I want a self-driving transport robot in our catalogue: a low battery vehicle with a cabinet on its back, two drawers in the cabinet and an open tray on top. It's for labs, hospital stores and small factories where people push carts about all day. They have no robot technician, so whoever is on shift must be able to change the battery without tools. Plan on 500 a year.

It has to carry 250 kg on the base, cabinet included, do 2 m/s and run 10 hours, then charge itself at a dock. The tray must take a 600 x 400 mm container. People won't centre the load, so allow 100 mm off the middle, with its centre as high as the tray's rim. One drawer takes 10 kg, the other 5 kg, and both stay locked while it drives. Keep the footprint within 900 x 650 mm, the rim below 950 mm and the unloaded robot, battery and cabinet included, below 160 kg. It works indoors, IP21, with ramps of 5% and dips of 10 mm that mustn't cost it its grip. It shares corridors with people, so it must see them on every side, meet ISO 3691-4, and stop within 3 m from full speed with a full load. Our other top modules must fit it too; they bolt down with four M10 on 440 x 300 mm.

In house we have lathes, mills, a router, saws, a laser, press brakes, welding and 3D printers. Our regular suppliers do castings in sand and dies, forgings, injection moulding, thermoforming, extrusion, rubber, circuit boards, plating, anodising and powder coating.

**Design reasoning**

## What the load and the ramp ask

I put the base at 94 kg with its battery and the cabinet at 48 kg. That leaves 202 kg for goods, and the laden robot weighs 94 + 250 = 344 kg. Starting up a 5% ramp takes 169 N for the slope, 138 N for 0.4 m/s² and about 40 N of rolling drag. On 200 mm wheels that is 347 x 0.1 / 2 = 17 Nm each.

The other hard cases are a stop with the load high and 100 mm forward, and a dip under a driven wheel.

## Where the wheels and the battery go

| Choice | Taken | Alternative, and why it loses |
|---|---|---|
| Driven axle | Near mid-length, steered by speed difference; sweeps a 0.98 m circle | At the rear casters' place: 1.45 m |
| Keeping grip | Driven wheel and front caster share a rocking bogie | Six wheels on a rigid frame: a 10 mm dip leaves the driven wheel hanging |
| Battery | Slides out at the rear on a 5° slope | Level over the 154 mm high motor arch, its top would be at 232 mm, and the hood's edge is at about 211 |
| Frame | One casting | Weldment: caster recesses, wheel arches and motor arch become separate shells to form and align |

## Bogies that follow the floor

The pivot is 150 mm ahead of the axle. The front caster swivels 265 mm ahead and its wheel trails by 38 mm, so going forward the driven wheel takes 77/227 = 34% of the pivot's load. The bogie swings 4° each way before it meets rubber buffers, which lets a driven wheel drop about 14 mm.

Both bogies rock on one 25 mm shaft through the frame. With the load forward, each pivot carries about 1,300 N. At the frame's wall the shaft sees 1,300 x (201 - 122) / 1,534 = 67 MPa, and one pivot with both loads would mean 134; normalised C45 yields at 305.

Ten 8 mm steel plates behind the axle add about 10 kg. I estimate 560 N on the empty robot's driven wheels, so at a friction of 0.55 they hold 308 N. A 272 N stop shifts 272 x 110 / 227 = 132 N of their load to the front casters, so the empty robot may need a lower torque limit, still to be worked out.

## Drive, and stopping without tipping

Each wheel gets a 400 W servo motor and a 16:1 planetary gearbox: 1.27 x 16 x 0.94 = 19 Nm against the 17 needed. At 2 m/s the motor turns 3,056 rpm, just above its rated 3,000 and below its limit of 4,000. The wheel hub runs in its own double-row bearing, so the gearbox carries no wheel load.

The body stands on the bogie pivots and the rear casters. With 202 kg centred at the rim and 100 mm forward, I estimate that the rear casters lift at 1.1 m/s². Stops are therefore held to 0.9 m/s² by limiting the braking torque to 0.8 Nm a motor: 0.8 x 16 / 0.94 x 2 / 0.1 = 272 N, plus drag. From 2 m/s that takes 2² / (2 x 0.9) = 2.2 m.

If the supply fails, the spring-applied brakes (0.75 Nm) stop it in about 2.3 m. They hold at least 240 N on a ramp that pulls 169 N. Downhill the robot must crawl at 0.5 m/s.

## One slot to see through

Two 270° safety scanners at opposite corners cover the full circle; one would leave a quarter blind. They look out 200 mm above the floor, so the body is split there. The hood starts at 204 mm and the lower covers end at 190 mm. The hood screws to the steel top plate; the covers hang on rails inside the slot. Steel bumper plates stand 2 mm ahead of the scanner heads. Depth cameras look forward, and proximity sensors watch the corners.

## From the tray to the floor

The tray bolts to a folded deck, stiffened by three pieces of aluminium profile. The deck stands on the cabinet's upper rails. Load then passes through four posts, the bottom rails and two cross rails to four feet, which stand on the top plate through windows in the hood. The plastic carries nothing. With the load 100 mm off toward a corner, a bottom rail's end takes up to 780 N, 78 mm beyond its support: 780 x 78 / 6,840 = 9 MPa. The cross rails, bored at the feet, see up to 920 x 78 / 3,890 = 18 MPa; 6063-T6 yields at 170.

M10 screws run through the feet into posts cast on the frame, on the required 440 x 300.

## Pieces for 500 a year

| Pieces | Material | Process, and what it asks |
|---|---|---|
| Frame | Aluminium A356 | Sand cast with two cores, milled; mostly 1.2° draft |
| Bogie arms | Ductile iron | Sand cast; pivot and wheel seats bored in one set-up |
| Pivot shaft, hubs | Steel C45 | Turned, ground |
| Rims; tyres | 6061-T6; TPU | Turned; moulded on, with pegs for the torque |
| Top plate, weights, battery shelf and levers | S235 | Laser cut, bent where needed |
| Bumper plates, cover stays | S355 | Laser cut, bent |
| Hood, lower covers | ABS | Vacuum formed, 3° draft |
| Corner cover, control panel | PC-ABS | Injection moulded; one moulding, drilled differently |
| Light diffusers | PC | Extruded, sawn |
| Cabinet frame | 6063-T6 | Sawn from one 40 x 40 profile |
| Cabinet sheet parts, cover rails | 5052-H32 | Laser cut, bent |
| Charging pads | Copper | Milled, nickel plated |

Gearmotors, casters, battery, scanners, controllers, contactors, drawer slides, locks and fasteners are bought.

## Power and leads

The pack holds 47.7 x 44 = 2,100 Wh, or 210 W for 10 hours. Electronics, lights and brakes draw about 84 W of it on the move; the drawers' locks draw theirs only at rest. At full speed and full load the motors must give 40 x 2 / 0.94 = 85 W, so ten hours without a pause ask for (84 + 85) x 10 = 1,690 Wh plus the losses of motors, drives and converter, still to be measured. A 34 Ah pack, with 1,620 Wh, would fall short even without these. The trough has no room for a larger pack, so this one has denser cells: 2,100 / 14 = 150 Wh/kg, which NMC packs reach. Two pads underneath charge at the dock; a rear socket takes a cable.

Motor leads lie slack behind the pivot shaft, so the bogies can rock. The battery plug's leads have service loops. The rear cover's lead parts at a breakaway plug.

## Building and servicing it

Shaft and bogies go on the frame first, then the rear bay, battery shelf, front bay and side shelves. Battery, lever and rear casters follow, then corners, top plate, covers, hood and cabinet.

To change the battery, press two buttons and pull off the rear cover. Turn the lock, swing the lever down, which also pulls the plug, and slide out the 14 kg pack.

## Check against the brief

| Target | Verdict |
|---|---|
| 250 kg, cabinet included | 48 + 202 kg; rails, shaft and drive met by calculation, frame and bogie castings to be worked out, the deck's sheet to be tested |
| 2 m/s; 5% ramp | Met: 3,056 rpm; 19 Nm for 17, and 38 at peak |
| 10 hours | To be tested: at full speed and full load without pauses, 210 - 84 - 85 = 41 W is left for the losses of motors, drives and converter; if they take more, it needs denser cells |
| Docks to charge | Pads fitted; dock to be drawn, docking to be tested |
| Battery without tools | Met: two buttons, a knob and a lever; if lifting 14 kg from so low proves too much for some, it needs a trolley |
| 600 x 400 container | Met: 682 x 464 inside; its edges can land on screw heads 2.75 mm high |
| Load 100 mm off, centre at the rim | Met by estimate: lifts at 1.1 m/s², stops at 0.9; braking tests must bear it out. With it to a side, the speed in turns is to be worked out |
| Drawers, 10 and 5 kg | Sheet met, about 15 MPa of 160; slides to be tested |
| Locked while driving | Met: a guard lock on each, which a spring shuts and power opens, only at rest. Locks held shut by power would open if the supply fails, and leave the drawers to the slides' detents while it stops; a dead robot keeps its drawers shut |
| 900 x 650; rim below 950 | Met: 800 x 580; 842 |
| Below 160 kg | Met by estimate: 142 kg |
| IP21 | Missed: a 12.5 mm ball passes the slot, 204 - 190 = 14 mm high, and gets in over the cover rails; a wall must join them to the hood and close the corners too. Drips to be tested |
| Dips of 10 mm | Travel met, 14 mm; grip with the load 100 mm back, on ramps too, to be tested |
| Sight all round | Met in the scanners' plane, 200 mm up; ISO 3691-4's lying test body is no thicker, so they may have to sit lower |
| ISO 3691-4 | Missed until goods too far forward block the start; the rest to be tested |
| Stop within 3 m | To be tested: 2.2 m leaves 0.39 s to react |
| Four M10, 440 x 300 | Met; flat modules need the cabinet's 48 mm feet to clear the hood |

There are trade-offs. The bogies are unsprung, and a full load about 200 mm forward tips the body onto its buffers even at rest. Load sensors must therefore find both the weight and the middle of the goods, and block the start when these stand too far forward; the threshold has to be worked out for every weight and proved in braking tests, also at 100 mm. For a full load it is near 200 - 100 x 0.9 / 1.1 = 118 mm, so whether the sensors can tell the two apart must be tested too. The frame's front bay floor and end lugs are hard to feed in casting, so the first castings get X-rayed there.

Not yet in the model that follows, and needed before release: the guard against goods too far forward, the wall above the slot and the dock.

design.py (build123d, millimetres) builds the pieces and their assembly, and ends with product, the parts list, where each made piece names the folder of its shop programs. Its other words: bodies: what moves as one, the first standing still; joins: how the copies of a body hold; joints: a tree, each at 0 in the pose drawn; flexible: thin and springy; stops: copies that meet at the end of a range; couples: gears, screws, belts and cables; rolls: how it runs on the floor; cables: drawn only; order: each copy with the way it comes from, and how far; show: about six seconds of the product at work; along: threaded on before the wire is fixed; prop: only held or worked on; carries: the load of its use; yearly: how many are made in a year; spec: the ratings, loads, sizes and flows of such a product; drives: what moves each axis; tools: tool points with their payload; unit: two parts of one bought reducer or screw. Part 1 of 4:

FILE: design.py
"""Autonomous transport robot for 250 kg, with a cabinet module. Its front is -x, its left side -y."""

import contextlib
import functools
import math
from collections import defaultdict

from build123d import *


# Hood
length, width, height = 800, 580, 300
hood_corner, hood_edge_r, hood_wall = 55, 10, 3
hood_low, hood_shoulder, hood_slope = 204, 293, 42
hood_arch, hood_arch_half = 213, 235
form_draft = 3
hood_screws = [(x, y) for x in (-290, 290) for y in (-70, 70)]
hatch_size, hatch_at, hatch_pitch = (150, 64), (20, 168), 132
foot_window, plug_hole, hatch_hole = 46, 16, 20

# Lower covers: x runs along a cover, y up from the floor, z outward from its trimmed edge
cover_in, cover_depth, cover_wall, cover_edge_r = 43, 37, 3, 6
cover_top, band_top, band_low, skirt_knee, skirt_low = 190, 171, 144, 122, 28
shoulder_depth, skirt_depth = 15, 14
side_span, end_span = (-296, 331), (-221, 192)
side_skirt = (143, 180, 25, 40, 50)  # half width below and above, radius below and above, height of the lower edge
end_skirt = (120, 130, 22, 16, skirt_low)
eye_z, eye_d, eye_in = 159.5, 8, (20, 36)  # signal lamps and proximity sensors
sensor_dip = 45  # the proximity sensors look down at the floor
camera_window, camera_z, pane_size, pane_rebate = (100, 110), 107, (118, 120, 2), 1
nose_half, nose_z, nose_depth = 68, (38, 174), 39  # the front cover's nose round the cameras
charge_y, charge_z, charge_d = -92, 90, 36
light_width, light_height, light_wall, light_margin, light_feed = 22, 5, 1.5, 8, 70
driver_size, driver_at, light_lane, bus_d = (40, 22, 10), (-93, 155), 172, 4  # the light driver inside each cover, the height of its leads, its four-core bus
rail_back, rail_t, bond_line = 18, 2, 0.1  # cover rails
side_lug_x, side_lug_z, end_lug_y, lug_z, release_d = 170, 200, 126, 202, 12
side_bond_half, end_bond_half, rail_lap, rail_bond = 280, end_lug_y + 11, shoulder_depth - 4, 0.5  # the rails are bonded over their whole length
stay_t, stay_reach, stay_web, stay_ys, stay_holes = 4, 124, -14, (196, 225), [(0, 203), (0, 218)]
release_spots = [(side * end_lug_y, 157) for side in (-1, 1)]

# Corners: x runs outward along the diagonal
corner_at, scanner_back, scan_z = (350, 240), 6, 200
scanner_head_d, scanner_low = 82, 140
scanner_top, scanner_holes = 257, [(-52, -28), (-52, 28), (-69, 0)]  # three pads, milled in one pass, level each scanner
corner_half, corner_front, corner_back, corner_low, corner_top, corner_wall = 34, 38, 8, 138, 195, 2.5
mould_draft = 1.5
shut_off_draft = 3.5
tongue_end, tongue_half, tongue_apron, spacer_holes = -44, 22, 11, [(-32, -11), (-32, 11)]
button_d, button_spots = 8, [(-17, 166), (17, 166)]
switch_d, switch_spots = 12, [(0, 182), (-9.5, 148), (9.5, 148)]

# Cabinet, about its own middle
module_x, module_holes = -8, [(x, y) for x in (-220, 220) for y in (-150, 150)]
bar, bar_wall, bar_web, bar_corner = 40, 3.5, 7, 2
post_x, post_y, post_low, post_top, cap_t = 318, 248, 348, 652, 3
long_rail_z = (368, 480, 632)
end_rail_x, end_rail_z = 336, (368, 568, 632)
skin_t, floor_t, foot_d = 2, 3, 40
panel_half, panel_y, panel_low, panel_top, panel_return = 299, 285, 298, 672, 15
panel_return_top = panel_top - 10
cleat_lift = 1.5  # the side panels hang free of the bottom rails
deck_t, deck_half_x, deck_half_y, deck_top, deck_end_low = 3, 344, 235, 740, 659
tray_t, tray_height, tray_slot, tray_slot_y, tray_slot_r, tray_sill = 3, 102, 48, 96, 4, 14
edge_break = 0.3  # milled on the cut edges of tray, deck and side panels
strip, side_strip_z, end_strip_z = 15, 687, 668
strip_holes, end_holes = (-250, 0, 250), (-200, 200)
floor_holes, peg_holes, deck_holes = (-120, 120), (-170, 170), (-240, -80, 80, 240)
bearers = (-160, 0, 160)
tray_holes = [(x, y) for x in bearers for y in end_holes]
drawer_z = {"upper": (590, 650, 646), "lower": (392, 586, 582)}  # bottom, top of the front, top of the sides
drawer_length, drawer_travel = 550, 400
slide_start, slide_length, slide_t, slide_height = -240, 550, 12.7, 35
slide_space = slide_t + 0.4  # the runners' spring tabs take 0 to 0.8 a side
grip_half, grip_span, grip_depth = 150, (-8, 14), 16  # finger groove under each handle
mushroom_d, mushroom_z, mushroom_front_y, mushroom_right_x, stop_lead_y, floor_grommet = 22, 715, -150, 205, 170, (-275, 190)  # emergency stops
latch_size, latch_pitch, latch_flange, latch_slot = (30, 66, 56), 80, 4, 20  # the drawers' guard locks
latch_y = end_holes[1] - latch_pitch / 2
bolt_d, bolt_z, bolt_stroke, tongue_size, tongue_pitch, tongue_foot = 6, 44, 11, (16, 3), 26, 5
floor_grommets = [(floor_grommet[0], side * floor_grommet[1]) for side in (-1, 1)]
slide_rail_holes, slide_drawer_holes, back_hole_x = (-190, 250), (-130, 190), -260
rail_thread, face_thread, strip_thread, bolt_well = 23, 12, 9.5, 18
floor_screws = [(x, side * post_y) for x in floor_holes for side in (-1, 1)] + [(side * end_rail_x, y) for side in (-1, 1) for y in end_holes]
deck_screws = [(x, side * post_y) for x in deck_holes for side in (-1, 1)]
foot_height = post_low - floor_t - (height - hood_wall)
foot_profile = [(foot_d / 2 - 1, 0), (foot_d / 2, 1), (foot_d / 2, foot_height - 1), (foot_d / 2 - 1, foot_height)]
box_size, box_at = (175, 180, 197), (-10, 10)

# Wheels
wheel_d, wheel_width, track, axle_x = 200, 38, 403, 20
axle_z = wheel_d / 2
caster_d, caster_width, caster_trail, caster_height = 125, 32, 38, 150
caster_reach, caster_y = 265, 200
caster_stem, guard_holes = 20, [(8, 88), (22, 74)]
tyre_t, rim_web, ring_t, wheel_bolt_circle = 8, 8, 4, 54
tyre_keys, tyre_key_depth = ((8, 14), (24, 30)), 1.5
tyre_pegs, peg_d, peg_depth = 12, 6, 2.5

# Frame
parting, frame_wall, cast_draft = 220, 8, 1.2
frame_x, frame_y, trough_half, trough_wall, floor_low = 336, 226, 116, 7, 42
floor_z, pad_z, end_wall_x = floor_low + frame_wall, 225, (-268, -263)
deck_pad_d, shelf_support = 12, 17
plate_t, plate_size = 5, (690, 470)
plate_z = height - hood_wall - plate_t
plate_screws = [(module_x + x, math.copysign(122, y)) for x, y in module_holes]
arch_half, arch_top, lead_window = 41, 148, 76
recess_r, recess_knee, recess_top, recess_wall = 106, 88, 132, 6
wheel_arch_half, wheel_arch_y, wheel_arch_top = 38, 178, 219
wall_grommet, deck_grommet, end_grommet_z, grommet_d = (210, 124), (178, 140), 82, 25
pad_window, pad_x, pad_y, pad_size, pad_pitch = (64, 84), -182, 24, (80, 26, 7), 40
insulator_size, insulator_holes = (100, 124, 8), [(x, y) for x in (-40, 40) for y in (-52, 52)]
dock_lugs, dock_width, dock_d = [(-356, -80), (-356, 80)], 26, 10
terminal_height, lug_t, lug_barrel, spring_washer_t = 12, 1.2, (-10, 20), 1.2
brush_x, brush_pitch, dowel_hole = -244, 100, 5.97
splash_span, splash_half, splash_top, splash_t, splash_screws = (-355, -313), 119, 186, 2, [(-323, -58), (-323, 58)]

# Bogies: x and y from the pivot as on the robot's left side, z outward from the gearbox's face
# No stop brakes the laden robot by more than 0.9 m/s2, a slope's pull included. Its body stays on the rear casters up to 2.2 with the load centred, and 1.1 with it 100 ahead.
# The weights bring the empty robot's drive wheels to 560 N, so that they keep rolling under the brakes at a friction of 0.55.
pivot_lead, pivot_z, pivot_d, bogie_swing = 150, 110, 25, 4
pivot_x = axle_x - pivot_lead
arm_y, arm_t, thrust_y, thrust_t, end_play = 166, 14, 122, 1.5, 0.3
bush_d, bush_length, bush_flange = 28, 21.5, (35, 1.5)
eye_ends = (thrust_y + thrust_t + bush_flange[1] - arm_y, 16)
shaft_half = arm_y + eye_ends[1] + bush_flange[1] + end_play
arm_axle = (pivot_lead, axle_z - pivot_z)
arm_caster = (pivot_lead - caster_reach, caster_height - pivot_z, caster_y - arm_y)
arm_nose_top, arm_tail_top, arm_tail, rib_end, rib_top = 62, 51, pivot_lead + 150, -26, 38
stop_spots, stop_size, stop_z = [(axle_x - caster_reach, 178), (axle_x + 125, 178)], (25, 20), 201
stop_pad_x, stop_pad_size, stop_pad_top = stop_spots[1][0] - pivot_x, (32, 11), 25
weight_t, weight_count, weight_holes = 8, 5, [(pivot_lead + 78, -8), (pivot_lead + 126, -8)]
weight_span, weight_tail, weight_chin, weight_bevel = (-68, 70), pivot_lead + 162, 30, (60, 50)
bearing_bore, bearing_d, bearing_width, pilot_length = 25, 52, 20.6, 5  # 3205-2RS
bearing_end = pilot_length + bearing_width
seal_bore, seal_d, seal_width, boss_end = 32, 45, 7, 34  # DIN 3760
wheel_face = track / 2 + wheel_width / 2 - arm_y
hub_face = wheel_face - rim_web
output_d, key_width, key_top = 14, 5, 9.3  # DIN 6885
output_end, hub_float = 32, 1  # the bearing alone locates the hub; the washer on the shaft's end stands clear of it
gear_ratio, gear_flange, gear_bolt_circle, gear_bolt_angles = 16, (100, 8), 86, (30, 150, 210, 330)
motor_square, gear_end, motor_end, brake_end, encoder_end = 60, -58, -128, -149, -162

# Battery and lever, drawn level and then tipped with the shelf so that the pack passes under the hood
ramp_angle, ramp_x, shelf_z, shelf_t = 5, 140, 149, 3
battery_size, battery_rear, battery_nose = (545, 200, 75), 295, (36, 10, 7)
battery_front = battery_rear - battery_size[0]
shelf_screws = [(x, y) for x in (-160, 180) for y in (-84, 84)]
shelf_end, lip_low, lip_half, fuse_window = 292, 136, 92, ((85, 215), (-50, 50))
hold_down_start, hold_down_y, hold_down_gap = -20, 90, 1.5
cushion_free, cushion_fitted = 4, 3
stop_face = battery_front - cushion_fitted
lever_pivot, lever_web, lever_half, lever_top, lever_t, pin_d = (306, 98), 325, 60, 205, 3, 8
lock_z, lock_d, cam_t, cam_reach, plug_z, plug_pitch = 121, 19, 4, 24, 186, 52
cam_ramp, wing_length = (12, 2.5), 44
retainer_t, retainer_holes = 4, [(309, 160), (309, 188)]
bracket_end, bracket_toe, bracket_screws = 353, 371.5, [(296, -36), (296, 36), (324, -36), (324, 36), (324, -76), (324, 76)]

# Electrics
power_at, power_size, power_holes, power_z = (135, 0), (110, 144), [(x, y) for x in (-49, 49) for y in (-66, 66)], 58
power_plugs = {"battery": (46, 8), "battery return": (46, -12), "drives": (11, -60), "drives return": (31, -60), "modules": (-24, -60), "socket": (37, 61),
               "pads": (3, 61), "charge return": (20, 61), "logic": (-31.5, 56), "safety": (-13, 56), "button": (-47, -48)}
safety_at, safety_pitch, safety_z = (238, 0), 136, 54
bay_t, bay_half, bay_top, bay_screws = 3, 91, 288, [(-294, -70), (-294, 70)]
bay_x, wall_screw_z, wall_boss_d = -278, 169, 14
wall_screws = [(-84, wall_screw_z), (84, wall_screw_z)]
carrier_size, carrier_spots, carrier_holes = (76, 94), [(-52, 113), (52, 113)], [(x, y) for x in (-33, 33) for y in (-42, 42)]
carrier_plugs = {"supply": (-19.5, 40), "bus": (14, 41), "safety": (23, 29), "motor": (-8.5, -35), "dump": (-30.5, 5), "encoder": (18, -30), "speed": (18, -40), "brake": (33, -28)}
resistor_spots, resistor_pitch = [(-317, -58), (-317, 58)], 56
standoff, board_t, controller_y, pin_row = 10, 1.6, -3, 15.5
controller_pins, controller_pin_d = {"VP": (-16, pin_row), "GND": (0, pin_row), "U": (-11, -pin_row), "V": (-6, -pin_row), "W": (-1, -pin_row)}, 1.8
computer_at, computer_pitch, speaker_at, speaker_pitch = (28, 226), 108, (-62, 226), 58
camera_x, camera_t, camera_tilt, camera_splay, camera_mid, camera_screws = -361, 3, 11, 28.5, 46, [(-50, -7), (-50, 7)]
shelf_lane, inner_lane, bay_lane, outer_lane, bundle_z = 168, 106, 98, 210, (246, 286)
tie_x, motor_lead_z, plug_room = pivot_x, 60, 58
contactor_spots, contactor_pitch = [(-75, -shelf_lane), (-127, -shelf_lane), (-179, -shelf_lane), (-179, shelf_lane)], 54
precharge_at, precharge_size, precharge_pitch = (contactor_spots[0][0], -123), (20, 40, 20), 52
router_at, router_pitch = (-95, shelf_lane), 88
junction_x, junction_pitch = 122, 84
socket_top, socket_foot, socket_pitch, socket_spots, aerial_spot = 278, -42, 70, (-39, -13, 13), 39
socket_proud, stop_plug_top, insert_d = 13, 34, 8.2
codings = {"A": (2.4, (0,), 8), "B": (1.2, (-30, 30), 4), "L": (1.2, (0, 90), 4)}  # M12: width and angles of the keyways, poles
socket_rows = {"left": ("Module socket", "Stop socket", "Module socket"), "right": ("Signal socket",) * 3}
bumper_t, bumper_half, bumper_roof, bumper_screws, buffer_z = 4, 28, 260, [(-106, -14), (-106, 14)], 275
bumper_back, bumper_front, bumper_nose_half, bumper_flanges, buffer_size = -89, 37, 12, (-72, 10), (12, 3)

# Screws and holes
pitches = {3: 0.5, 4: 0.7, 5: 0.8, 6: 1, 8: 1.25, 10: 1.5, 12: 1.75}
clear = {3: 3.4, 4: 4.5, 5: 5.5, 6: 6.6, 8: 9, 10: 11}
clinch_hole = {3: 4.2, 4: 5.4}
screw_standards = {"Cap": "ISO4762", "Button": "ISO7380", "Countersunk": "ISO10642", "Set": "ISO4026"}
CUT, BOTH = Mode.SUBTRACT, (-1, 1)
ALONG_Y = Plane.XZ  # sketches in x and z; distances count toward -y
ALONG_X = Plane.YZ  # sketches in y and z; distances count toward +x


# ---------------------------------------------------------------- features


def outline(corners):
    """A sketch through corners (x, y) or (x, y, radius)."""
    spots, runs = [Vector(*c[:2]) for c in corners], []
    for k, (corner, here) in enumerate(zip(corners, spots)):
        if len(corner) < 3 or corner[2] <= 0:
            runs.append([here])
            continue
        back, on = (spots[k - 1] - here).normalized(), (spots[(k + 1) % len(spots)] - here).normalized()
        half, radius = math.radians(back.get_angle(on)) / 2, corner[2]
        reach, crown = radius / math.tan(half), radius / math.sin(half) - radius
        runs.append([here + back * reach, here + (back + on).normalized() * crown, here + on * reach])
    with BuildSketch(mode=Mode.PRIVATE) as sketch:
        with BuildLine():
            for before, run in zip(runs[-1:] + runs, runs):
                if (before[-1] - run[0]).length > 1e-6:
                    Line(before[-1], run[0])
                if len(run) == 3:
                    ThreePointArc(*run)
        make_face()
    return sketch.sketch


def oblong(xs, ys, r=0):
    (x0, x1), (y0, y1) = sorted(xs), sorted(ys)
    return [(x0, y0, r), (x1, y0, r), (x1, y1, r), (x0, y1, r)]


def about(middle, size):
    return middle - size / 2, middle + size / 2


def to_left(corners, by, closed=True):
    """The same corners, moved square to their sides; the radii stay concentric."""
    spots, moved = [Vector(*c[:2]) for c in corners], []
    for k, (corner, here) in enumerate(zip(corners, spots)):
        before, after = (here - spots[k - 1]).normalized(), (spots[(k + 1) % len(spots)] - here).normalized()
        if not closed:
            before, after = after if k == 0 else before, before if k == len(spots) - 1 else after
        spot = here + Vector(0, 0, 1).cross(before + after) * (by / (1 + before.dot(after)))
        radius = corner[2] - by * math.copysign(1, before.cross(after).Z) if len(corner) > 2 and corner[2] else 0
        moved.append((spot.X, spot.Y, radius))
    return moved


def folded(line, t, r=None):
    """The section of a sheet that lies to the left of line, bent to an inner radius r (or a corner's own)."""
    face = [line[0]]
    for a, b, c in zip(line, line[1:], line[2:]):
        turns_left = (b[0] - a[0]) * (c[1] - b[1]) > (b[1] - a[1]) * (c[0] - b[0])
        face.append((*b[:2], (b[2] if len(b) > 2 else r or t) + t * turns_left))
    face.append(line[-1])
    return face + to_left(face, t, closed=False)[::-1]


def prism(corners, start, end, on=Plane.XY, draft=0, mode=Mode.ADD):
    """An outline on a plane, extruded between two distances; with draft it narrows toward the end."""
    way = 1 if end > start else -1
    solid = extrude(outline([(c[0], way * c[1], *c[2:]) for c in corners]), abs(end - start), dir=(0, 0, 1), mode=Mode.PRIVATE).solid()
    if draft:
        solid = solid.draft([face for face in solid.faces() if abs(face.normal_at().Z) < 0.5], Plane.XY, draft)
    add(on.location * Pos(0, 0, start) * Rot(90 - 90 * way, 0, 0) * solid, mode=mode)


def block(xs, ys, zs, r=0, mode=Mode.ADD):
    prism(oblong(xs, ys, r), *zs, mode=mode)


def turned(profile, at=((0, 0),), on=Plane.XY, mode=Mode.ADD):
    """A profile of (radius, height), revolved about the plane's normal at each spot."""
    solid = revolve(Plane.XZ * outline(profile), Axis.Z, mode=Mode.PRIVATE).solid()
    add([on.location * Pos(*spot) * solid for spot in at], mode=mode)


def rod(d, start, end, at=((0, 0),), on=Plane.XY, draft=0, mode=Mode.ADD):
    tip = d / 2 - abs(end - start) * math.tan(math.radians(draft))
    turned([(0, start), (d / 2, start), (tip, end), (0, end)], at, on, mode)


def holes(d, start, end, at=((0, 0),), on=Plane.XY):
    rod(d, start, end, at, on, mode=CUT)


def tapped(m, mouth, end, at=((0, 0),), on=Plane.XY):
    """Blind threads from mouth to end; the core hole runs three pitches further, to the drill's point."""
    way, core = math.copysign(1, end - mouth), round(m - pitches[m], 1) / 2
    floor = end + way * 3 * pitches[m]
    turned([(0, mouth), (m / 2, mouth), (m / 2, end), (core, end), (core, floor), (0, floor + way * 0.6 * core)], at, on, CUT)


def countersunk(m, mouth, end, at=((0, 0),), on=Plane.XY):
    """Through holes for ISO 10642 heads."""
    rim, bore = 1.12 * m, clear[m] / 2
    turned([(0, mouth), (rim, mouth), (bore, mouth + math.copysign(rim - bore, end - mouth)), (bore, end), (0, end)], at, on, CUT)


def blend_bosses(part, level, r=2):
    """Fillets the feet of the bosses that stand free on a casting's faces at that level."""
    flats = part.faces().filter_by(Plane.XY).filter_by_position(Axis.Z, *about(level, 0.02))
    fillet([edge for face in flats for wire in face.inner_wires() for edge in wire.edges()], r)


def drill_point(d, mouth, end):
    """The profile of a drilled blind hole."""
    return [(0, mouth), (d / 2, mouth), (d / 2, end), (0, end + math.copysign(0.3 * d, end - mouth))]


def hexagon(flats):
    return [(flats / math.sqrt(3) * math.cos(k * math.pi / 3), flats / math.sqrt(3) * math.sin(k * math.pi / 3)) for k in range(6)]


def on_circle(d, angles, centre=(0, 0)):
    return [(centre[0] + d / 2 * math.cos(math.radians(a)), centre[1] + d / 2 * math.sin(math.radians(a))) for a in angles]


# ---------------------------------------------------------------- hood and covers

module_bolts = [(module_x + x, y) for x, y in module_holes]
hatch_spots = [(hatch_at[0], side * hatch_at[1]) for side in BOTH]
side_lugs, end_lugs = ([(side * half, z) for side in BOTH] for half, z in ((side_lug_x, side_lug_z), (end_lug_y, lug_z)))
form_lean = math.tan(math.radians(form_draft))
shoulder_angle = math.degrees(math.atan2(cover_depth - shoulder_depth, cover_top - band_top))
shoulder = Plane(Pos(0, (band_top + cover_top) / 2, (cover_depth + shoulder_depth) / 2) * Rot(-shoulder_angle, 0, 0))


def hood_body(inset=0, low=hood_low):
    """The hood as a solid, or with an inset the room inside it."""
    lean = (hood_shoulder - hood_low) * form_lean
    line = [((hood_low - low) * form_lean, low), (-lean, hood_shoulder), (-lean - hood_slope, height), (-hood_corner, height)]
    (foot, _, _), (edge, edge_z, _), (top, top_z, _), _ = to_left(line, inset, closed=False)
    with BuildPart(mode=Mode.PRIVATE) as body:
        plan = oblong(about(0, length), about(0, width), hood_corner)
        prism(to_left(plan, -foot), low, edge_z, draft=form_draft)
        extrude(body.faces().sort_by(Axis.Z)[-1], top_z - edge_z, taper=math.degrees(math.atan2(edge - top, top_z - edge_z)))
        fillet(body.edges().filter_by_position(Axis.Z, edge_z - 0.01, edge_z + 0.01), hood_edge_r - inset)
    return body.part


def make_hood():
    with BuildPart() as hood:
        add(hood_body())
        add(hood_body(hood_wall, hood_low - 1), mode=CUT)
        with BuildSketch(ALONG_X):
            with BuildLine():
                arch = ThreePointArc((-hood_arch_half, hood_low), (0, hood_arch), (hood_arch_half, hood_low))
                Polyline(arch @ 1, (0, hood_low - 10), arch @ 0)
            make_face()
        extrude(amount=length, both=True, mode=CUT)
        for spots, size in ((module_bolts, (foot_window, foot_window)), (hatch_spots, [side + 2 for side in hatch_size])):
            for x, y in spots:
                block(about(x, size[0]), about(y, size[1]), (height - 10, height), 6, CUT)
        holes(5, height - 10, height, hood_screws)
    return hood.part


def make_hatch():
    with BuildPart() as hatch:
        block(about(0, hatch_size[0]), about(0, hatch_size[1]), (0, hood_wall), 5)
        holes(clear[4], 0, hood_wall, [(x, 0) for x in about(0, hatch_pitch)])
        holes(hatch_hole, 0, hood_wall, [(x, 0) for x in (*socket_spots, aerial_spot)])
    return hatch.part


def cover_body(span, middle, skirt, inset=0, back=0, nose=False):
    """A lower cover as a solid: a band with a sloping shoulder, and a skirt between the caster arches."""
    below, above, r_below, r_above, low = skirt
    rim = [(span[0], cover_top, 10), (span[0], band_low, 10), (middle - above, band_low, r_above), (middle - below, low, r_below),
           (middle + below, low, r_below), (middle + above, band_low, r_above), (span[1], band_low, 10), (span[1], cover_top, 10)]
    lean, slope = (cover_depth - skirt_depth) / (skirt_knee - skirt_low), math.tan(math.radians(shoulder_angle))
    section = [(skirt_low - 10, -40), (cover_top + 10, -40), (cover_top + 10, shoulder_depth - 10 * slope),
               (band_top, cover_depth, 8), (skirt_knee, cover_depth, 80), (skirt_low - 10, skirt_depth - 10 * lean)]
    with BuildPart(mode=Mode.PRIVATE) as body:
        prism(to_left(rim, inset + back * form_lean), back, cover_depth + 1, draft=form_draft)
        prism(to_left(section, inset), span[0] - 10, span[1] + 10, ALONG_X, mode=Mode.INTERSECT)
        walls = [edge for face in body.faces() if abs(face.normal_at().Z) < 0.1 for edge in face.edges()]
        fillet([edge for edge in walls if edge.bounding_box().min.Z > back + 1], cover_edge_r - inset)
        if nose:
            with BuildPart() as blister:
                prism(to_left(oblong((-nose_half, nose_half), nose_z, 14), inset), 5, nose_depth - inset, draft=form_draft)
                fillet(blister.edges().group_by(Axis.Z)[-1], cover_edge_r - inset)
    return body.part


def eye_spots(span):
    """Along a cover: the signal lamp and the proximity sensor at its start, then those at its end."""
    return [(span[0] + step, eye_z) for step in eye_in] + [(span[1] - step, eye_z) for step in eye_in]


def cover_shell(span, middle, skirt, nose=False):
    add(cover_body(span, middle, skirt, nose=nose))
    add(cover_body(span, middle, skirt, cover_wall, -1, nose), mode=CUT)
    holes(eye_d, cover_depth - 5, cover_depth, eye_spots(span))
    holes(4, -5, 1, [(span[0] + light_feed, 0)], shoulder)  # the light strip's lead


def make_left_cover():
    with BuildPart() as cover:
        cover_shell(side_span, axle_x, side_skirt)
    return cover.part


def make_right_cover():
    with BuildPart() as cover:
        cover_shell(side_span, -axle_x, side_skirt)
    return cover.part


pane_outline = oblong(about(0, pane_size[0]), about(camera_z, pane_size[1]), 8)
pane_seat = to_left(pane_outline, -0.3)


def make_front_cover():
    with BuildPart() as cover:
        cover_shell(end_span, 0, end_skirt, nose=True)
        block(about(0, camera_window[0]), about(camera_z, camera_window[1]), (0, nose_depth + 1), 6, CUT)
        prism(pane_seat, nose_depth - pane_rebate, nose_depth, mode=CUT)
    return cover.part


def make_camera_pane():  # bonded all round into the window's rebate
    with BuildPart() as pane:
        prism(pane_outline, 0, pane_size[2])
    return pane.part


def make_splash_guard():  # bridges the gap between the front cover and the frame's floor and walls
    with BuildPart() as guard:
        y, low = splash_half, floor_low - splash_t
        prism(folded([(-y, splash_top), (-y, low), (y, low), (y, splash_top)], splash_t), *splash_span, ALONG_X)
        holes(clear[4], low, floor_low, splash_screws)
        holes(dock_d + 4, low, floor_low, dock_lugs)
    return guard.part


def make_rear_cover():
    with BuildPart() as cover:
        cover_shell(end_span, 0, end_skirt)
        holes(charge_d + 2, 0, cover_depth, [(charge_y, charge_z)])
        holes(release_d, cover_depth - 5, cover_depth, release_spots)
    return cover.part


def cover_rail(half, top, spots, m):
    """The inner wall of the scan slot; the cover is bonded under its flange."""
    seat = cover_top + rail_bond
    line = [(seat - rail_lap * form_lean, rail_lap), (seat + rail_back * form_lean, -rail_back), (top, -rail_back)]
    prism(folded(line, rail_t), -half, half, ALONG_X)
    holes(clear[m], -rail_back, rail_t - rail_back, spots)


def make_side_cover_rail():
    with BuildPart() as rail:
        cover_rail(side_bond_half, parting + 2, side_lugs, 5)
    return rail.part


def make_end_cover_rail():
    with BuildPart() as rail:
        cover_rail(end_bond_half, lug_z + 7.5, end_lugs, 6)
    return rail.part


def make_rail_bond(half):  # an elastic layer lets the ABS cover grow along its aluminium rail
    with BuildPart() as bond:
        front = cover_top - rail_lap * form_lean
        prism([(cover_top, 0), (cover_top + rail_bond, 0), (front + rail_bond, rail_lap), (front, rail_lap)], -half, half, ALONG_X)
    return bond.part


def make_cover_stay():  # stands behind a side cover's skirt and takes a knock there
    with BuildPart() as stay:
        top, (inner, outer) = parting - frame_wall, stay_ys
        prism(folded([(8, top), (stay_web, top), (stay_web, cover_top)], stay_t), -inner, -outer, ALONG_Y)
        prism([(inner, cover_top), (248, 58, 4), (264, 58, 4), (272, 90, 8), (outer, 178), (outer, cover_top)], stay_web, stay_web + stay_t, ALONG_X)
        holes(clear[5], top - stay_t, top, stay_holes)
    return stay.part


def diffuser_section():
    half = light_width / 2
    return folded([(half, 0), (half, light_height), (-half, light_height), (-half, 0)], light_wall)


def light_length(span):
    return span[1] - span[0] - 2 * light_margin


def make_side_diffuser():
    with BuildPart() as diffuser:
        prism(diffuser_section(), *about(0, light_length(side_span)), ALONG_X)
    return diffuser.part


def make_end_diffuser():
    with BuildPart() as diffuser:
        prism(diffuser_section(), *about(0, light_length(end_span)), ALONG_X)
    return diffuser.part


# The corner cover's flat face, which leans in by the draft: x across, y up, z outward
corner_face = Plane(Pos(corner_front, 0, corner_low) * Rot(0, -mould_draft, 0) * Pos(0, 0, -corner_low) * Plane.YZ.location)
corner_plan = oblong((tongue_end - 20, corner_front), (-corner_half, corner_half), 10)
tongue_side = [(tongue_end, tongue_half, 8), (corner_back, tongue_half, 1), (corner_back, 2 * corner_half), (2 * corner_front, 2 * corner_half)]
tongue_plan = [(c[0], -c[1], *c[2:]) for c in tongue_side] + tongue_side[::-1]


def corner_body(inset=0):
    """A corner cover as a solid, or with an inset the room inside it. Back and tongue lean further: there the mould's halves shut on each other."""
    with BuildPart(mode=Mode.PRIVATE) as body:
        prism(to_left(corner_plan, inset), corner_low, corner_top - inset, draft=mould_draft)
        prism(to_left(tongue_plan, inset), corner_low, corner_top - inset, draft=shut_off_draft, mode=Mode.INTERSECT)
        upright = body.edges().filter_by_position(Axis.Z, corner_low + 1, corner_top - tongue_apron)
        fillet(upright.filter_by(lambda edge: abs(edge.center().Y) > tongue_half + corner_wall).group_by(Axis.X)[0], 1 if inset else 2)
        if inset:
            fillet(body.edges().group_by(Axis.Z)[-1], 0.8)
    return body.part


def corner_moulding():
    with BuildPart(mode=Mode.PRIVATE) as shell:
        add(corner_body())
        add(corner_body(corner_wall), mode=CUT)
        prism(to_left(corner_plan, corner_wall), corner_low, corner_top - tongue_apron, draft=mould_draft, mode=CUT)
    return shell.part


def make_corner_cover():
    with BuildPart() as cover:
        add(corner_moulding())
        holes(clear[4], corner_top - corner_wall, corner_top, spacer_holes)
    return cover.part


def make_control_panel():
    with BuildPart() as panel:
        add(corner_moulding())
        holes(clear[4], corner_top - corner_wall, corner_top, spacer_holes)
        holes(button_d, -4, 1, button_spots, corner_face)
        holes(switch_d, -4, 1, switch_spots, corner_face)
    return panel.part


# ---------------------------------------------------------------- cabinet

inner_x, inner_y = post_x - bar / 2, post_y - bar / 2
front_x = end_rail_x - bar / 2
drawer_half = inner_y - slide_space
end_rail_half = inner_y - cap_t - 1
cross_rail_bolts = [(y, 0) for x, y in module_holes if x > 0]
bend_zone = 2 * skin_t
ledge_half = panel_half - bend_zone - 1
drawer_tab_x = front_x - skin_t - 0.2
drawer_back = front_x - drawer_length
back_tab_x = drawer_back + skin_t + 0.2
latch_screws, tongue_screws = about(latch_y, latch_pitch), about(latch_y + latch_slot, tongue_pitch)


def bar_section():
    """The smooth 40 x 40 profile: its outline, and four voids round a cross of webs with a solid core."""
    near, far, core = bar_web / 2, bar / 2 - bar_wall, bar_web
    void = [(core, near), (far, near, 1), (far, far, 1), (near, far, 1), (near, core)]
    return oblong(about(0, bar), about(0, bar), bar_corner), [[(a * c[0], b * c[1], *c[2:]) for c in void] for a in BOTH for b in BOTH]


def profile(start, end, on=ALONG_X):
    rim, voids = bar_section()
    prism(rim, start, end, on)
    for void in voids:
        prism(void, start, end, on, mode=CUT)


def tapped_rail(half):
    profile(-half, half)
    for side in BOTH:
        tapped(8, side * half, side * (half - rail_thread), on=ALONG_X)


def make_post():
    with BuildPart() as post:
        profile(post_low, post_top - cap_t, Plane.XY)
        holes(clear[8], -bar, bar, [(0, z) for z in long_rail_z], ALONG_X)
    return post.part


# Long rails have their inner face toward -y, or toward +y when rolled over for the other side.
def make_bottom_rail():
    with BuildPart() as rail:
        tapped_rail(inner_x)
        holes(clear[8], -bar, bar, [(x, 0) for x, y in module_holes if y > 0], ALONG_Y)
        tapped(5, -bar / 2, face_thread - bar / 2, [(x, 0) for x in floor_holes])
        tapped(5, bar / 2, bar / 2 - face_thread, [(x, 0) for x in peg_holes])
    return rail.part


def make_slide_rail():
    with BuildPart() as rail:
        tapped_rail(inner_x)
        tapped(5, bar / 2, bar / 2 - face_thread, [(x, 0) for x in (*slide_rail_holes, back_hole_x)], ALONG_Y)
        for side in BOTH:
            tapped(5, side * bar / 2, side * (bar / 2 - face_thread), [(x, 0) for x in deck_holes])
    return rail.part


def make_cross_rail():
    with BuildPart() as rail:
        tapped_rail(inner_y)
        holes(clear[10], -bar, bar, cross_rail_bolts)
        holes(bolt_well, bar_web / 2, bar, cross_rail_bolts)
    return rail.part


def make_end_rail():
    with BuildPart() as rail:
        profile(-end_rail_half, end_rail_half)
        tapped(5, -bar / 2, face_thread - bar / 2, [(x, 0) for x in end_holes])
    return rail.part


def make_latch_rail():  # carries a drawer's lock
    with BuildPart() as rail:
        add(make_end_rail())
        tapped(5, -bar / 2, face_thread - bar / 2, [(latch_screws[0], 0)])
    return rail.part


grip_groove = oblong((-grip_half, grip_half), grip_span, 7)


def make_handle_rail():
    with BuildPart() as rail:
        add(make_end_rail())
        prism(grip_groove, bar / 2, bar / 2 - grip_depth, ALONG_Y, mode=CUT)
    return rail.part


def make_cabinet_foot():
    with BuildPart() as foot:
        turned([(0, 0), *foot_profile, (0, foot_height)])
        holes(clear[10], 0, foot_height)
    return foot.part


def make_cabinet_floor():
    with BuildPart() as floor:
        block(about(0, 2 * end_rail_x + 20), about(0, 2 * inner_y - 4), (0, floor_t), 3)
        block(about(0, 2 * inner_x - 4), about(0, 2 * post_y + 30), (0, floor_t), 3)
        holes(clear[10], 0, floor_t, module_holes)
        holes(clear[5], 0, floor_t, floor_screws)
        holes(grommet_d, 0, floor_t, floor_grommets)
    return floor.part


def make_back_panel():
    with BuildPart() as panel:
        tip = back_hole_x + 14
        prism(folded([(tip, inner_y), (-front_x, inner_y), (-front_x, -inner_y), (tip, -inner_y)], skin_t), drawer_z["lower"][0], drawer_z["upper"][1])
        holes(clear[5], -inner_y, inner_y, [(back_hole_x, z) for z in long_rail_z[1:]], ALONG_Y)
        holes(clear[5], -front_x, skin_t - front_x, [(y, z) for y in (end_holes[0], *latch_screws) for z in end_rail_z[1:]], ALONG_X)
    return panel.part


def drawer(low, front_top, side_top, slide_z, handle_z):
    back, flat = drawer_back, drawer_half - bend_zone - 1
    prism(folded([(-drawer_half, side_top), (-drawer_half, low), (drawer_half, low), (drawer_half, side_top)], skin_t), back + 2 * bend_zone, front_x - 2 * bend_zone, ALONG_X)
    prism(folded([(back, side_top), (back, low), (front_x, low), (front_x, front_top)], skin_t), -flat, flat, ALONG_Y)
    prism(oblong((2 - inner_y, inner_y - 2), (low + bend_zone + 2, front_top), 2), front_x - skin_t, front_x, ALONG_X)
    for side in BOTH:  # the handle's screws clamp the front to these tabs
        x, y = drawer_tab_x, side * drawer_half
        prism(folded([(x, side * (end_holes[1] - 10)), (x, y), (x - 20, y)][::side], skin_t), 2 * handle_z - side_top, side_top)
    tab = [(back_tab_x + 20, drawer_half), (back_tab_x, drawer_half), (back_tab_x, tongue_screws[0] - 9)]  # leads the lock's pull into the side
    prism(folded(tab, skin_t), 2 * handle_z - side_top, side_top)
    holes(clear[4], back, back_tab_x + skin_t, [(y, handle_z) for y in tongue_screws], ALONG_X)
    holes(clear[4], -drawer_half, drawer_half, [(x, slide_z) for x in slide_drawer_holes], ALONG_Y)
    holes(clear[5], front_x - 3 * skin_t, front_x, [(y, handle_z) for y in end_holes], ALONG_X)


def make_upper_drawer():
    with BuildPart() as upper:
        drawer(*drawer_z["upper"], long_rail_z[2], end_rail_z[2])
    return upper.part


def make_lower_drawer():
    with BuildPart() as lower:
        drawer(*drawer_z["lower"], long_rail_z[1], end_rail_z[1])
    return lower.part


def make_deck():
    with BuildPart() as deck:
        x, y, toe, relief = deck_half_x, deck_half_y, post_y + 14, 2 * deck_t + 1
        flat_x, flat_y = x - relief, y - relief
        prism(folded([(toe, post_top + deck_t), (y, post_top + deck_t), (y, deck_top), (-y, deck_top), (-y, post_top + deck_t), (-toe, post_top + deck_t)], deck_t), -flat_x, flat_x, ALONG_X)
        for side in BOTH:  # the feet stop short of the posts
            block((side * (inner_x - 8), side * x), (-toe, toe), (post_top, deck_end_low), mode=CUT)
        prism(folded([(x, deck_end_low), (x, deck_top), (-x, deck_top), (-x, deck_end_low)], deck_t), -flat_y, flat_y, ALONG_Y)
        for side in BOTH:  # ears close the corners
            block((-x, x), (side * y, side * (y - deck_t)), (deck_end_low, deck_top - relief))
            block((side * x, side * (x - deck_t)), about(0, 2 * (y - deck_t) - 1), (deck_end_low, deck_top - relief))
        holes(clear[5], post_top, post_top + deck_t, deck_screws)
        holes(clear[5], deck_top - deck_t, deck_top, tray_holes)
        holes(clinch_hole[4], -y, y, [(along, side_strip_z) for along in strip_holes], ALONG_Y)
        holes(clear[4], -x, x, [(along, end_strip_z) for along in end_holes], ALONG_X)
        holes(mushroom_d + 0.3, -x, 0, [(mushroom_front_y, mushroom_z)], ALONG_X)  # IEC 60947-5-1
        holes(mushroom_d + 0.3, -y, 0, [(mushroom_right_x, mushroom_z)], ALONG_Y)
    return deck.part


def make_tray():
    with BuildPart() as tray:
        x, y, h, r = deck_half_x, deck_half_y, tray_height, tray_slot_r
        relief = 2 * tray_t + 1
        prism(folded([(-y, h), (-y, 0), (y, 0), (y, h)], tray_t), relief - x, x - relief, ALONG_X)
        prism(folded([(-x, h), (-x, 0), (x, 0), (x, h)], tray_t), relief - y, y - relief, ALONG_Y)
        for side in BOTH:  # ears close the corners
            block((-x, x), (side * y, side * (y - tray_t)), (relief, h))
            block((side * x, side * (x - tray_t)), about(0, 2 * (y - tray_t) - 1), (relief, h))
        for side in BOTH:
            a, b = about(side * tray_slot_y, tray_slot)
            slot = [(a - 6, h + 10), (a - 6, h), (a, h, r), (a, tray_sill, r), (b, tray_sill, r), (b, h, r), (b + 6, h), (b + 6, h + 10)]
            prism(slot, -x, x, ALONG_X, mode=CUT)
        holes(clear[5], 0, tray_t, tray_holes)
    return tray.part


def make_side_panel():
    with BuildPart() as panel:
        x, y, lip = panel_half, panel_y, deck_half_y + skin_t
        prism(folded([(y, panel_low), (y, panel_top, 6), (lip, panel_top), (lip, side_strip_z + strip / 2)], skin_t), -ledge_half, ledge_half, ALONG_X)
        prism(folded([(x, y - panel_return), (x, y), (-x, y), (-x, y - panel_return)], skin_t), panel_low, panel_return_top)
        holes(clear[4], -deck_half_y, -lip, [(along, side_strip_z) for along in strip_holes], ALONG_Y)
    return panel.part


def make_panel_cleat():  # hooks the panel's foot over two screw heads
    with BuildPart() as cleat:
        y, z = panel_y - skin_t, long_rail_z[0] + bar / 2 + cleat_lift
        prism(folded([(post_y - 14, z), (y, z), (y, z + 25)], skin_t), peg_holes[0] - 20, peg_holes[1] + 20, ALONG_X)
        holes(9, z, z + skin_t, [(x, post_y) for x in peg_holes])
    return cleat.part


def make_side_strip():
    with BuildPart() as bar_strip:
        block((-panel_half, panel_half), about(0, strip), about(0, strip))
        countersunk(4, strip / 2, -strip / 2, [(x, 0) for x in strip_holes])
    return bar_strip.part


def make_end_strip():
    with BuildPart() as bar_strip:
        block((-inner_y, inner_y), about(0, strip), about(0, strip))
        tapped(4, -strip / 2, strip_thread - strip / 2, [(x, 0) for x in end_holes])
    return bar_strip.part


# ---------------------------------------------------------------- frame

ramp = Pos(ramp_x, 0, shelf_z) * Rot(0, ramp_angle, 0) * Pos(-ramp_x, 0, -shelf_z)
corners = {name: Pos(a * corner_at[0], b * corner_at[1]) * Rot(0, 0, math.degrees(math.atan2(b, a)))
           for name, (a, b) in {"front left": (-1, -1), "rear right": (1, 1), "rear left": (1, -1), "front right": (-1, 1)}.items()}
scanner_corners = [corners["front left"], corners["rear right"]]
scanner_places = [corner * Pos(-scanner_back, 0) for corner in scanner_corners]
pin_x, _, pin_z = (round(v, 4) for v in (ramp * Pos(lever_pivot[0], 0, lever_pivot[1])).position)
camera_place = Pos(camera_x, 0, floor_z) * Rot(0, 0, 180)
lug_face_x, lug_face_y = length / 2 - cover_in - rail_back, width / 2 - cover_in - rail_back
lug_low = {"side": 190, "front": 190, "rear": 146}
thrust_z = (pivot_z - 22, pivot_z + 27)
rear_casters = [(axle_x + caster_reach, side * caster_y) for side in BOTH]
stops = [(x, side * y) for side in BOTH for x, y in stop_spots]
deck_grommets = [(deck_grommet[0], side * deck_grommet[1]) for side in BOTH]
set_screws = [(pivot_x, side * (thrust_y - 6)) for side in BOTH]
screw_relief_d, screw_reliefs = 20, [(pivot_x, side * thrust_y) for side in BOTH]  # the set screws' way past the trough's walls


def spot(place, x=0, y=0, z=0):
    return tuple(round(v, 4) for v in (place * Pos(x, y, z)).position)


def across(at, pitch):
    return [(at[0], y) for y in about(at[1], pitch)]


deck_pads = {
    5: [spot(corner, *hole)[:2] for corner in corners.values() for hole in bumper_screws]
    + [spot(place, *hole)[:2] for place in scanner_places for hole in scanner_holes],
    4: [hole for at in contactor_spots for hole in across(at, contactor_pitch)] + across(router_at, router_pitch)
    + [(x, precharge_at[1]) for x in about(precharge_at[0], precharge_pitch)]
    + [hole for side in BOTH for hole in across((junction_x, side * shelf_lane), junction_pitch)]
    + [(x, side * (hatch_at[1] + socket_foot)) for side in BOTH for x in about(hatch_at[0], socket_pitch)],
}
stays = [Pos(axle_x + end * stay_reach, 0) * Rot(0, 0, turn) for end in BOTH for turn in (0, 180)]
stay_screws = [spot(stay, *hole)[:2] for stay in stays for hole in stay_holes]
power_screws = [(power_at[0] + x, y) for x, y in power_holes]
resistor_screws = [hole for at in resistor_spots for hole in across(at, resistor_pitch)]
floor_taps = {
    5: bay_screws + bracket_screws + [(pad_x + x, y) for x, y in insulator_holes],
    4: across((brush_x, 0), brush_pitch) + across(safety_at, safety_pitch) + [spot(camera_place, *hole)[:2] for hole in camera_screws] + resistor_screws + splash_screws,
}
pad_thread, plate_thread, module_thread, lug_thread, board_thread, caster_thread = 16, 18, 28, 13, 9, caster_stem + 4


def caster_recesses(wall=0):
    """Cuts the room that the casters sweep, or that room with the wall behind it."""
    line = [(recess_r, floor_low - 1), (recess_r - 1.2, recess_knee, 40), (recess_r - 26, recess_top)]
    side = to_left(line, -wall, closed=False)
    swivels = [(axle_x + a * caster_reach, b * caster_y) for a in BOTH for b in BOTH]
    turned([(0, side[0][1]), *side, (0, side[-1][1])], swivels, mode=CUT)


def frame_outside(stock=0):
    """The casting with its trough filled; stock stands on the faces that are milled."""
    deck_low, keel = parting - frame_wall, trough_half - (parting - floor_low) * math.tan(math.radians(cast_draft))
    half = [(keel, floor_low, 8), (trough_half, deck_low, 8), (frame_y + 5, deck_low), (frame_y + 5, parting)]
    with BuildPart(mode=Mode.PRIVATE) as casting:
        prism(half + [(-c[0], *c[1:]) for c in half[::-1]], -frame_x - 5, frame_x + 5, ALONG_X)
        prism(oblong((-frame_x, frame_x), (-frame_y, frame_y)), parting, floor_low, draft=cast_draft, mode=Mode.INTERSECT)
        rod(92, deck_low, parting, [spot(corner, -scanner_back)[:2] for corner in corners.values()], draft=3, mode=CUT)
        # under the deck: pivot bosses, caster bosses, ribs, buffer pads, cover lugs and docking lugs
        prism(oblong(about(pivot_x, 48), about(0, 2 * thrust_y + 10), 5), parting, thrust_z[0], draft=cast_draft)
        rod(52, parting, caster_height - stock, rear_casters, draft=2)
        prism(oblong(about(rear_casters[0][0], 11), (-caster_y, caster_y)), parting, caster_height + 8, draft=cast_draft)
        for x in {x for x, y in module_bolts}:
            prism(oblong(about(x, 8), about(0, 2 * frame_y - 16), 3), parting, 192, draft=2)
        for x, y in stops:
            prism(oblong(about(x, stop_size[0] + 13), about(y, stop_size[0] + 5), 5), parting, stop_z, draft=5)
        for a in BOTH:
            for b in BOTH:
                prism(oblong(about(a * side_lug_x, 20), (b * (lug_face_y - 21), b * (lug_face_y + 3)), 3), parting, lug_low["side"], draft=cast_draft)
                prism(oblong((a * (lug_face_x - 21), a * (lug_face_x + 3.5)), (b * (trough_half - 12), b * (end_lug_y + 11)), 3), parting, lug_low["rear" if a > 0 else "front"], draft=cast_draft)
        for x, y in dock_lugs:
            prism(oblong((x - dock_width / 2, dock_width - frame_x), about(y, dock_width), 10), floor_z, floor_low, draft=cast_draft)
        # on the deck: posts and pads
        for x, y in module_bolts:
            prism(oblong(about(x, 30), (math.copysign(trough_half - 5, y), y + math.copysign(18, y)), 10), parting, plate_z + stock, draft=1.5)
        rod(deck_pad_d, parting, pad_z + stock, deck_pads[4] + deck_pads[5], draft=8)
        blend_bosses(casting, parting)
        # the arches over the wheels and the motors, and the recesses in which the casters swivel
        for side in BOTH:
            prism(oblong(about(axle_x, 2 * (wheel_arch_half + frame_wall)), (side * (wheel_arch_y - frame_wall), side * frame_y), 6), parting, wheel_arch_top + trough_wall, draft=8)
            prism(oblong(about(axle_x, 2 * wheel_arch_half), (side * wheel_arch_y, side * (frame_y + 10)), 6), deck_low, wheel_arch_top, draft=8, mode=CUT)
        prism([(axle_x - arch_half, floor_low - 1), (axle_x + arch_half, floor_low - 1), (axle_x + arch_half - 4, arch_top, 8), (axle_x - arch_half + 4, arch_top, 8)], -frame_y, frame_y, ALONG_Y, mode=CUT)
        caster_recesses()
    return casting.part

def frame_rooms(stock=0, prints=46):
    """The front bay and the battery trough, as the two cores leave them."""
    inside = about(0, 2 * (trough_half - trough_wall))
    with BuildPart(mode=Mode.PRIVATE) as rooms:
        for xs in ((-frame_x - prints, end_wall_x[0]), (end_wall_x[1], frame_x + prints)):
            prism(oblong(xs, inside, 10), parting, floor_z, draft=cast_draft)
        hump, top = arch_half + frame_wall, arch_top + recess_wall
        prism([(axle_x - hump, floor_low), (axle_x + hump, floor_low), (axle_x + hump - 4, top, 14), (axle_x - hump + 4, top, 14)], -frame_y, frame_y, ALONG_Y, mode=CUT)
        fillet(rooms.edges().group_by(Axis.Z)[0], 4)
        caster_recesses(recess_wall)
        rod(wall_boss_d, end_wall_x[0], bay_x + bay_t - stock, wall_screws, ALONG_X, draft=3, mode=CUT)
        prism(oblong((axle_x - hump - 14, axle_x - arch_half + 8), (-lead_window, lead_window), 6), top + 1, floor_low, draft=cast_draft)
        prism(oblong(about(pad_x, pad_window[0]), about(0, pad_window[1]), 8), floor_z + 1, floor_low, draft=3)
        for x, y in shelf_screws:  # raised supports of the battery shelf
            with BuildPart(mode=CUT):
                prism(oblong(about(x, shelf_support), (y - math.copysign(9, y), math.copysign(trough_half + 10, y)), 7), floor_low, parting - 35, draft=cast_draft)
                split(bisect_by=Plane(ramp).offset(shelf_z), keep=Keep.BOTTOM)
        rod(9, floor_low, power_z, power_screws, draft=3, mode=CUT)
        rod(18, floor_low, safety_z, across(safety_at, safety_pitch), draft=5, mode=CUT)
    return rooms.part


def make_frame():
    with BuildPart() as frame:
        add(frame_outside())
        add(frame_rooms(), mode=CUT)
        for side in BOTH:  # milled: thrust faces and cover lugs
            block(about(pivot_x, 60), (side * thrust_y, side * (thrust_y + 10)), (thrust_z[0] - 1, thrust_z[1]), mode=CUT)
            block((-frame_x, frame_x), (side * lug_face_y, side * width), (0, height), mode=CUT)
            block((side * lug_face_x, side * length), (-frame_y, frame_y), (recess_top, height), mode=CUT)
        tapped(10, plate_z, plate_z - module_thread, module_bolts)
        tapped(6, plate_z, plate_z - plate_thread, plate_screws)
        for m in (4, 5):
            tapped(m, pad_z, pad_z - pad_thread, deck_pads[m])
            holes(m, floor_low, safety_z, floor_taps[m])
        tapped(3, power_z, power_z - board_thread, power_screws)
        tapped(5, shelf_z + 1, shelf_z - lug_thread, shelf_screws, Plane(ramp))
        holes(12, caster_height, caster_height + caster_thread, rear_casters)
        holes(10.2, caster_height, parting, rear_casters)  # a key reaches the caster's stem from above
        holes(6, stop_z, parting, stops)
        holes(5, parting - frame_wall, pad_z, stay_screws)
        holes(5, bay_x, end_wall_x[1] + 5, wall_screws, ALONG_X)
        holes(plug_hole, -trough_half, 0, [(pin_x, pin_z)], ALONG_Y)  # the lever pin's way in
        holes(dock_d, floor_low, floor_z, dock_lugs)
        holes(pivot_d, -thrust_y, thrust_y, [(pivot_x, pivot_z)], ALONG_Y)
        holes(screw_relief_d, floor_low, thrust_z[0], screw_reliefs)
        holes(6, thrust_z[0], pivot_z, set_screws)
        holes(grommet_d, -trough_half, trough_half, [wall_grommet], ALONG_Y)
        holes(grommet_d, parting - 10, parting, deck_grommets)
        holes(grommet_d, end_wall_x[0] - 5, end_wall_x[1] + 5, [(0, end_grommet_z)], ALONG_X)
        for side in BOTH:
            turned([(0, side * thrust_y), (pivot_d / 2 + 0.5, side * thrust_y), (0, side * (thrust_y - pivot_d / 2 - 0.5))], [(pivot_x, pivot_z)], ALONG_Y, CUT)
            tapped(5, side * lug_face_y, side * (lug_face_y - lug_thread), side_lugs, ALONG_Y)
        tapped(6, -lug_face_x, lug_thread - lug_face_x, end_lugs, ALONG_X)
        holes(dowel_hole, lug_face_x - 22, lug_face_x, end_lugs, ALONG_X)
        holes(6.3, lug_face_x - 22, lug_face_x, release_spots, ALONG_X)
    return frame.part


def make_top_plate():
    with BuildPart() as plate:
        block(about(0, plate_size[0]), about(0, plate_size[1]), (0, plate_t), 20)
        for x, y in hatch_spots:
            block(about(x, hatch_pitch - 18), about(y, hatch_size[1] - 16), (0, plate_t), 6, CUT)
        holes(clear[10], 0, plate_t, module_bolts)
        countersunk(6, plate_t, 0, plate_screws)
        holes(4, 0, plate_t, top_taps)
    return plate.part


top_taps = hood_screws + [(along, y) for x, y in hatch_spots for along in about(x, hatch_pitch)]


def make_bumper_plate():
    """Its nose stands ahead of the scanner; in a knock its side flanges bear on the top plate."""
    with BuildPart() as plate:
        up, half, top = bumper_back + bumper_t, bumper_half, plate_z - 1
        prism(folded([(bumper_back - 27, pad_z), (up, pad_z), (up, bumper_roof), (bumper_flanges[0], bumper_roof)], bumper_t), -half, half, ALONG_Y)
        prism(folded([(-half, top), (-half, bumper_roof), (half, bumper_roof), (half, top)], bumper_t), bumper_flanges[0] + bumper_t, bumper_flanges[1], ALONG_X)
        block(bumper_flanges, about(0, 2 * half - 5 * bumper_t), (bumper_roof, bumper_roof + bumper_t))
        prism(folded([(0, bumper_roof), (bumper_front, bumper_roof), (bumper_front, buffer_z + 8)], bumper_t), -bumper_nose_half, bumper_nose_half, ALONG_Y)
        holes(clear[5], pad_z, pad_z + bumper_t, bumper_screws)
        holes(clear[4], bumper_roof, bumper_roof + bumper_t, spacer_holes)
    return plate.part


# ---------------------------------------------------------------- bogies and wheels

gear_bolts = on_circle(gear_bolt_circle, gear_bolt_angles, arm_axle)
wheel_bolts = on_circle(wheel_bolt_circle, range(0, 360, 60))
arm_parting, gate_y, gate_width = 3, 12, 18


def arm_casting(stock=0):
    """The left arm as cast; stock stands on the faces that are milled."""
    x, seat, out = arm_caster
    nose = x - 24
    plan = [(nose, seat + 3, 4), (x + 45, seat + 3, 30), (-36, 22, 20), (-14, -14), (pivot_lead - 44, -64, 40), (pivot_lead + 40, -64, 40), (arm_tail, -30, 16),
            (arm_tail, arm_tail_top, 8), (60, arm_tail_top, 100), (-60, arm_nose_top, 100), (nose, arm_nose_top, 4)]
    with BuildPart(mode=Mode.PRIVATE) as arm:
        prism(plan, arm_parting, arm_t, draft=cast_draft)
        prism(oblong((nose - 1, x + 24), (seat - 3, arm_nose_top + 0.2), 4), arm_parting, out + 22, draft=cast_draft)
        prism(oblong((x, rib_end), (seat + 2, arm_nose_top + 0.2), 4), arm_parting, rib_top, draft=cast_draft)  # takes the caster's twist
        prism([(seat - 1, arm_t), (seat + 3, arm_t), (seat + 3, arm_t + 4)], x + 57, rib_end - 4, ALONG_X)
        prism(oblong(about(stop_pad_x, stop_pad_size[0]), (arm_tail_top - stop_pad_size[1], arm_tail_top + 0.2), 3), arm_parting, stop_pad_top, draft=cast_draft)  # meets the rear buffer
        prism(oblong((arm_tail - 5, arm_tail + 3), about(gate_y, gate_width)), arm_parting, arm_t - 1, draft=cast_draft)
        rod(74, arm_parting, boss_end + stock, [arm_axle], draft=2)
        for end, way in zip(eye_ends, BOTH):
            rod(46, arm_parting, end + way * stock, draft=2)
        rod(gear_flange[0] + 2, arm_parting, -stock, [arm_axle], draft=5)
        rod(36, arm_parting, -stock, weight_holes, draft=5)
        for level in (arm_parting, arm_t):
            blend_bosses(arm, level)
    return arm.part


@functools.cache
def bogie_arm():
    x, seat, out = arm_caster
    inner, outer = eye_ends
    with BuildPart(mode=Mode.PRIVATE) as arm:
        add(arm_casting())
        block(about(x, 54), (seat - 10, seat), (0, out + 30), mode=CUT)
        block((arm_tail + 1, arm_tail + 5), about(gate_y, 2 * gate_width), (0, arm_t), mode=CUT)
        r, seat_r, seal_r = bush_d / 2, bearing_d / 2, seal_d / 2
        turned([(0, inner), (r + 0.5, inner), (r, inner + 0.5), (r, outer - 0.5), (r + 0.5, outer), (0, outer)], mode=CUT)
        turned([(0, 0), (seat_r + 0.5, 0), (seat_r, 0.5), (seat_r, bearing_end), (seal_r, bearing_end), (seal_r, boss_end - 0.5), (seal_r + 0.5, boss_end), (0, boss_end)], [arm_axle], mode=CUT)
        holes(5, 0, arm_t, gear_bolts)
        holes(8, 0, arm_t, weight_holes)
        holes(12, -seat, -arm_nose_top - 1, [(x, out)], ALONG_Y)
    return arm.part


def make_left_arm():
    with BuildPart() as arm:
        add(bogie_arm())
    return arm.part


def make_right_arm():
    with BuildPart() as arm:
        mirror(bogie_arm(), Plane.XY)
    return arm.part


shaft_r, shaft_thread = (pivot_d - 0.04) / 2, 20
cap_d, cap_thick = 35, 5


def make_pivot_shaft():
    with BuildPart() as shaft:
        rod(2 * shaft_r, -shaft_half, shaft_half)
        chamfer(shaft.edges().filter_by(GeomType.CIRCLE), 1)
        for side in BOTH:
            tapped(8, side * shaft_half, side * (shaft_half - shaft_thread))
    return shaft.part


def make_pivot_cap():
    with BuildPart() as cap:
        rod(cap_d, 0, cap_thick)
        holes(clear[8], 0, cap_thick)
    return cap.part


def make_traction_plate():
    with BuildPart() as plate:
        (x, y), (low, top), (run, fall) = arm_axle, weight_span, weight_bevel  # the bevel swings under the rear buffer and the trunks
        prism([(x + weight_chin, y), (x + weight_chin, low, 4), (weight_tail, low, 12), (weight_tail, top - fall, 6), (weight_tail - run, top, 6), (x, top, 6), (x, y)], 0, weight_t)
        holes(gear_flange[0] + 6, 0, weight_t, [arm_axle])
        holes(10, 0, weight_t, weight_holes)
    return plate.part


journal_r, hub_flange_r, hub_pilot_r = (bearing_bore + 0.01) / 2, 36, 14.97
hub_start, hub_back, hub_end, hub_bore_end = 1, hub_face - 10, wheel_face + ring_t, output_end - hub_float
groove_r, groove_z = 11.95, (pilot_length - 1.3, pilot_length)  # DIN 471
hub_inner_side = [(journal_r - 0.5, hub_start), (journal_r, hub_start + 0.5), (journal_r, bearing_end), (seal_bore / 2 - 0.5, bearing_end),
                  (seal_bore / 2, bearing_end + 1), (seal_bore / 2, hub_back), (hub_flange_r - 0.5, hub_back), (hub_flange_r, hub_back + 0.5)]
hub_outer_side = [(hub_pilot_r - 1, hub_end), (hub_pilot_r, hub_end - 1), (hub_pilot_r, hub_face), (hub_flange_r - 0.5, hub_face), (hub_flange_r, hub_face - 0.5)]


def make_wheel_hub():
    with BuildPart() as hub:
        r = output_d / 2
        turned(hub_inner_side + hub_outer_side[::-1] + [(10, hub_end), (10, hub_bore_end), (r, hub_bore_end), (r, hub_start + 0.5), (r + 0.5, hub_start)])
        turned(oblong((groove_r, journal_r + 1), groove_z), mode=CUT)
        block((0, key_top), about(0, key_width), (hub_start, hub_bore_end), mode=CUT)
        holes(6, hub_back, hub_face, wheel_bolts)
    return hub.part


rim_r = wheel_d / 2 - tyre_t
rim_tread = [(rim_r, 0)] + [(rim_r - sunk * tyre_key_depth, z) for a, b in tyre_keys for sunk, z in ((0, a), (1, a), (1, b), (0, b))] + [(rim_r, wheel_width)]
rim_dish = [(rim_r - 6, 0), (rim_r - 8, wheel_width - rim_web, 4), (15.8, wheel_width - rim_web), (15, wheel_width - rim_web + 0.8), (15, wheel_width)]
peg_seats = [Plane(Rot(0, 0, 360 * (k + 0.5) / tyre_pegs) * Pos(rim_r, 0, wheel_width / 2) * ALONG_X.location) for k in range(tyre_pegs)]


def make_wheel_rim():
    with BuildPart() as rim:
        turned(rim_dish + rim_tread[::-1])
        holes(clear[6], wheel_width - rim_web, wheel_width, wheel_bolts)
        for seat in peg_seats:
            turned(drill_point(peg_d, 1, -peg_depth), on=seat, mode=CUT)
    return rim.part


def make_tyre():
    with BuildPart() as tyre:
        r = wheel_d / 2  # the tread is crowned toward its middle
        turned([(r - 0.5, 0, 4), (r, wheel_width / 2), (r - 0.5, wheel_width, 4)] + rim_tread[::-1])
        for seat in peg_seats:  # pegs in the rim carry the torque
            turned(drill_point(peg_d, 1, -peg_depth), on=seat)
    return tyre.part
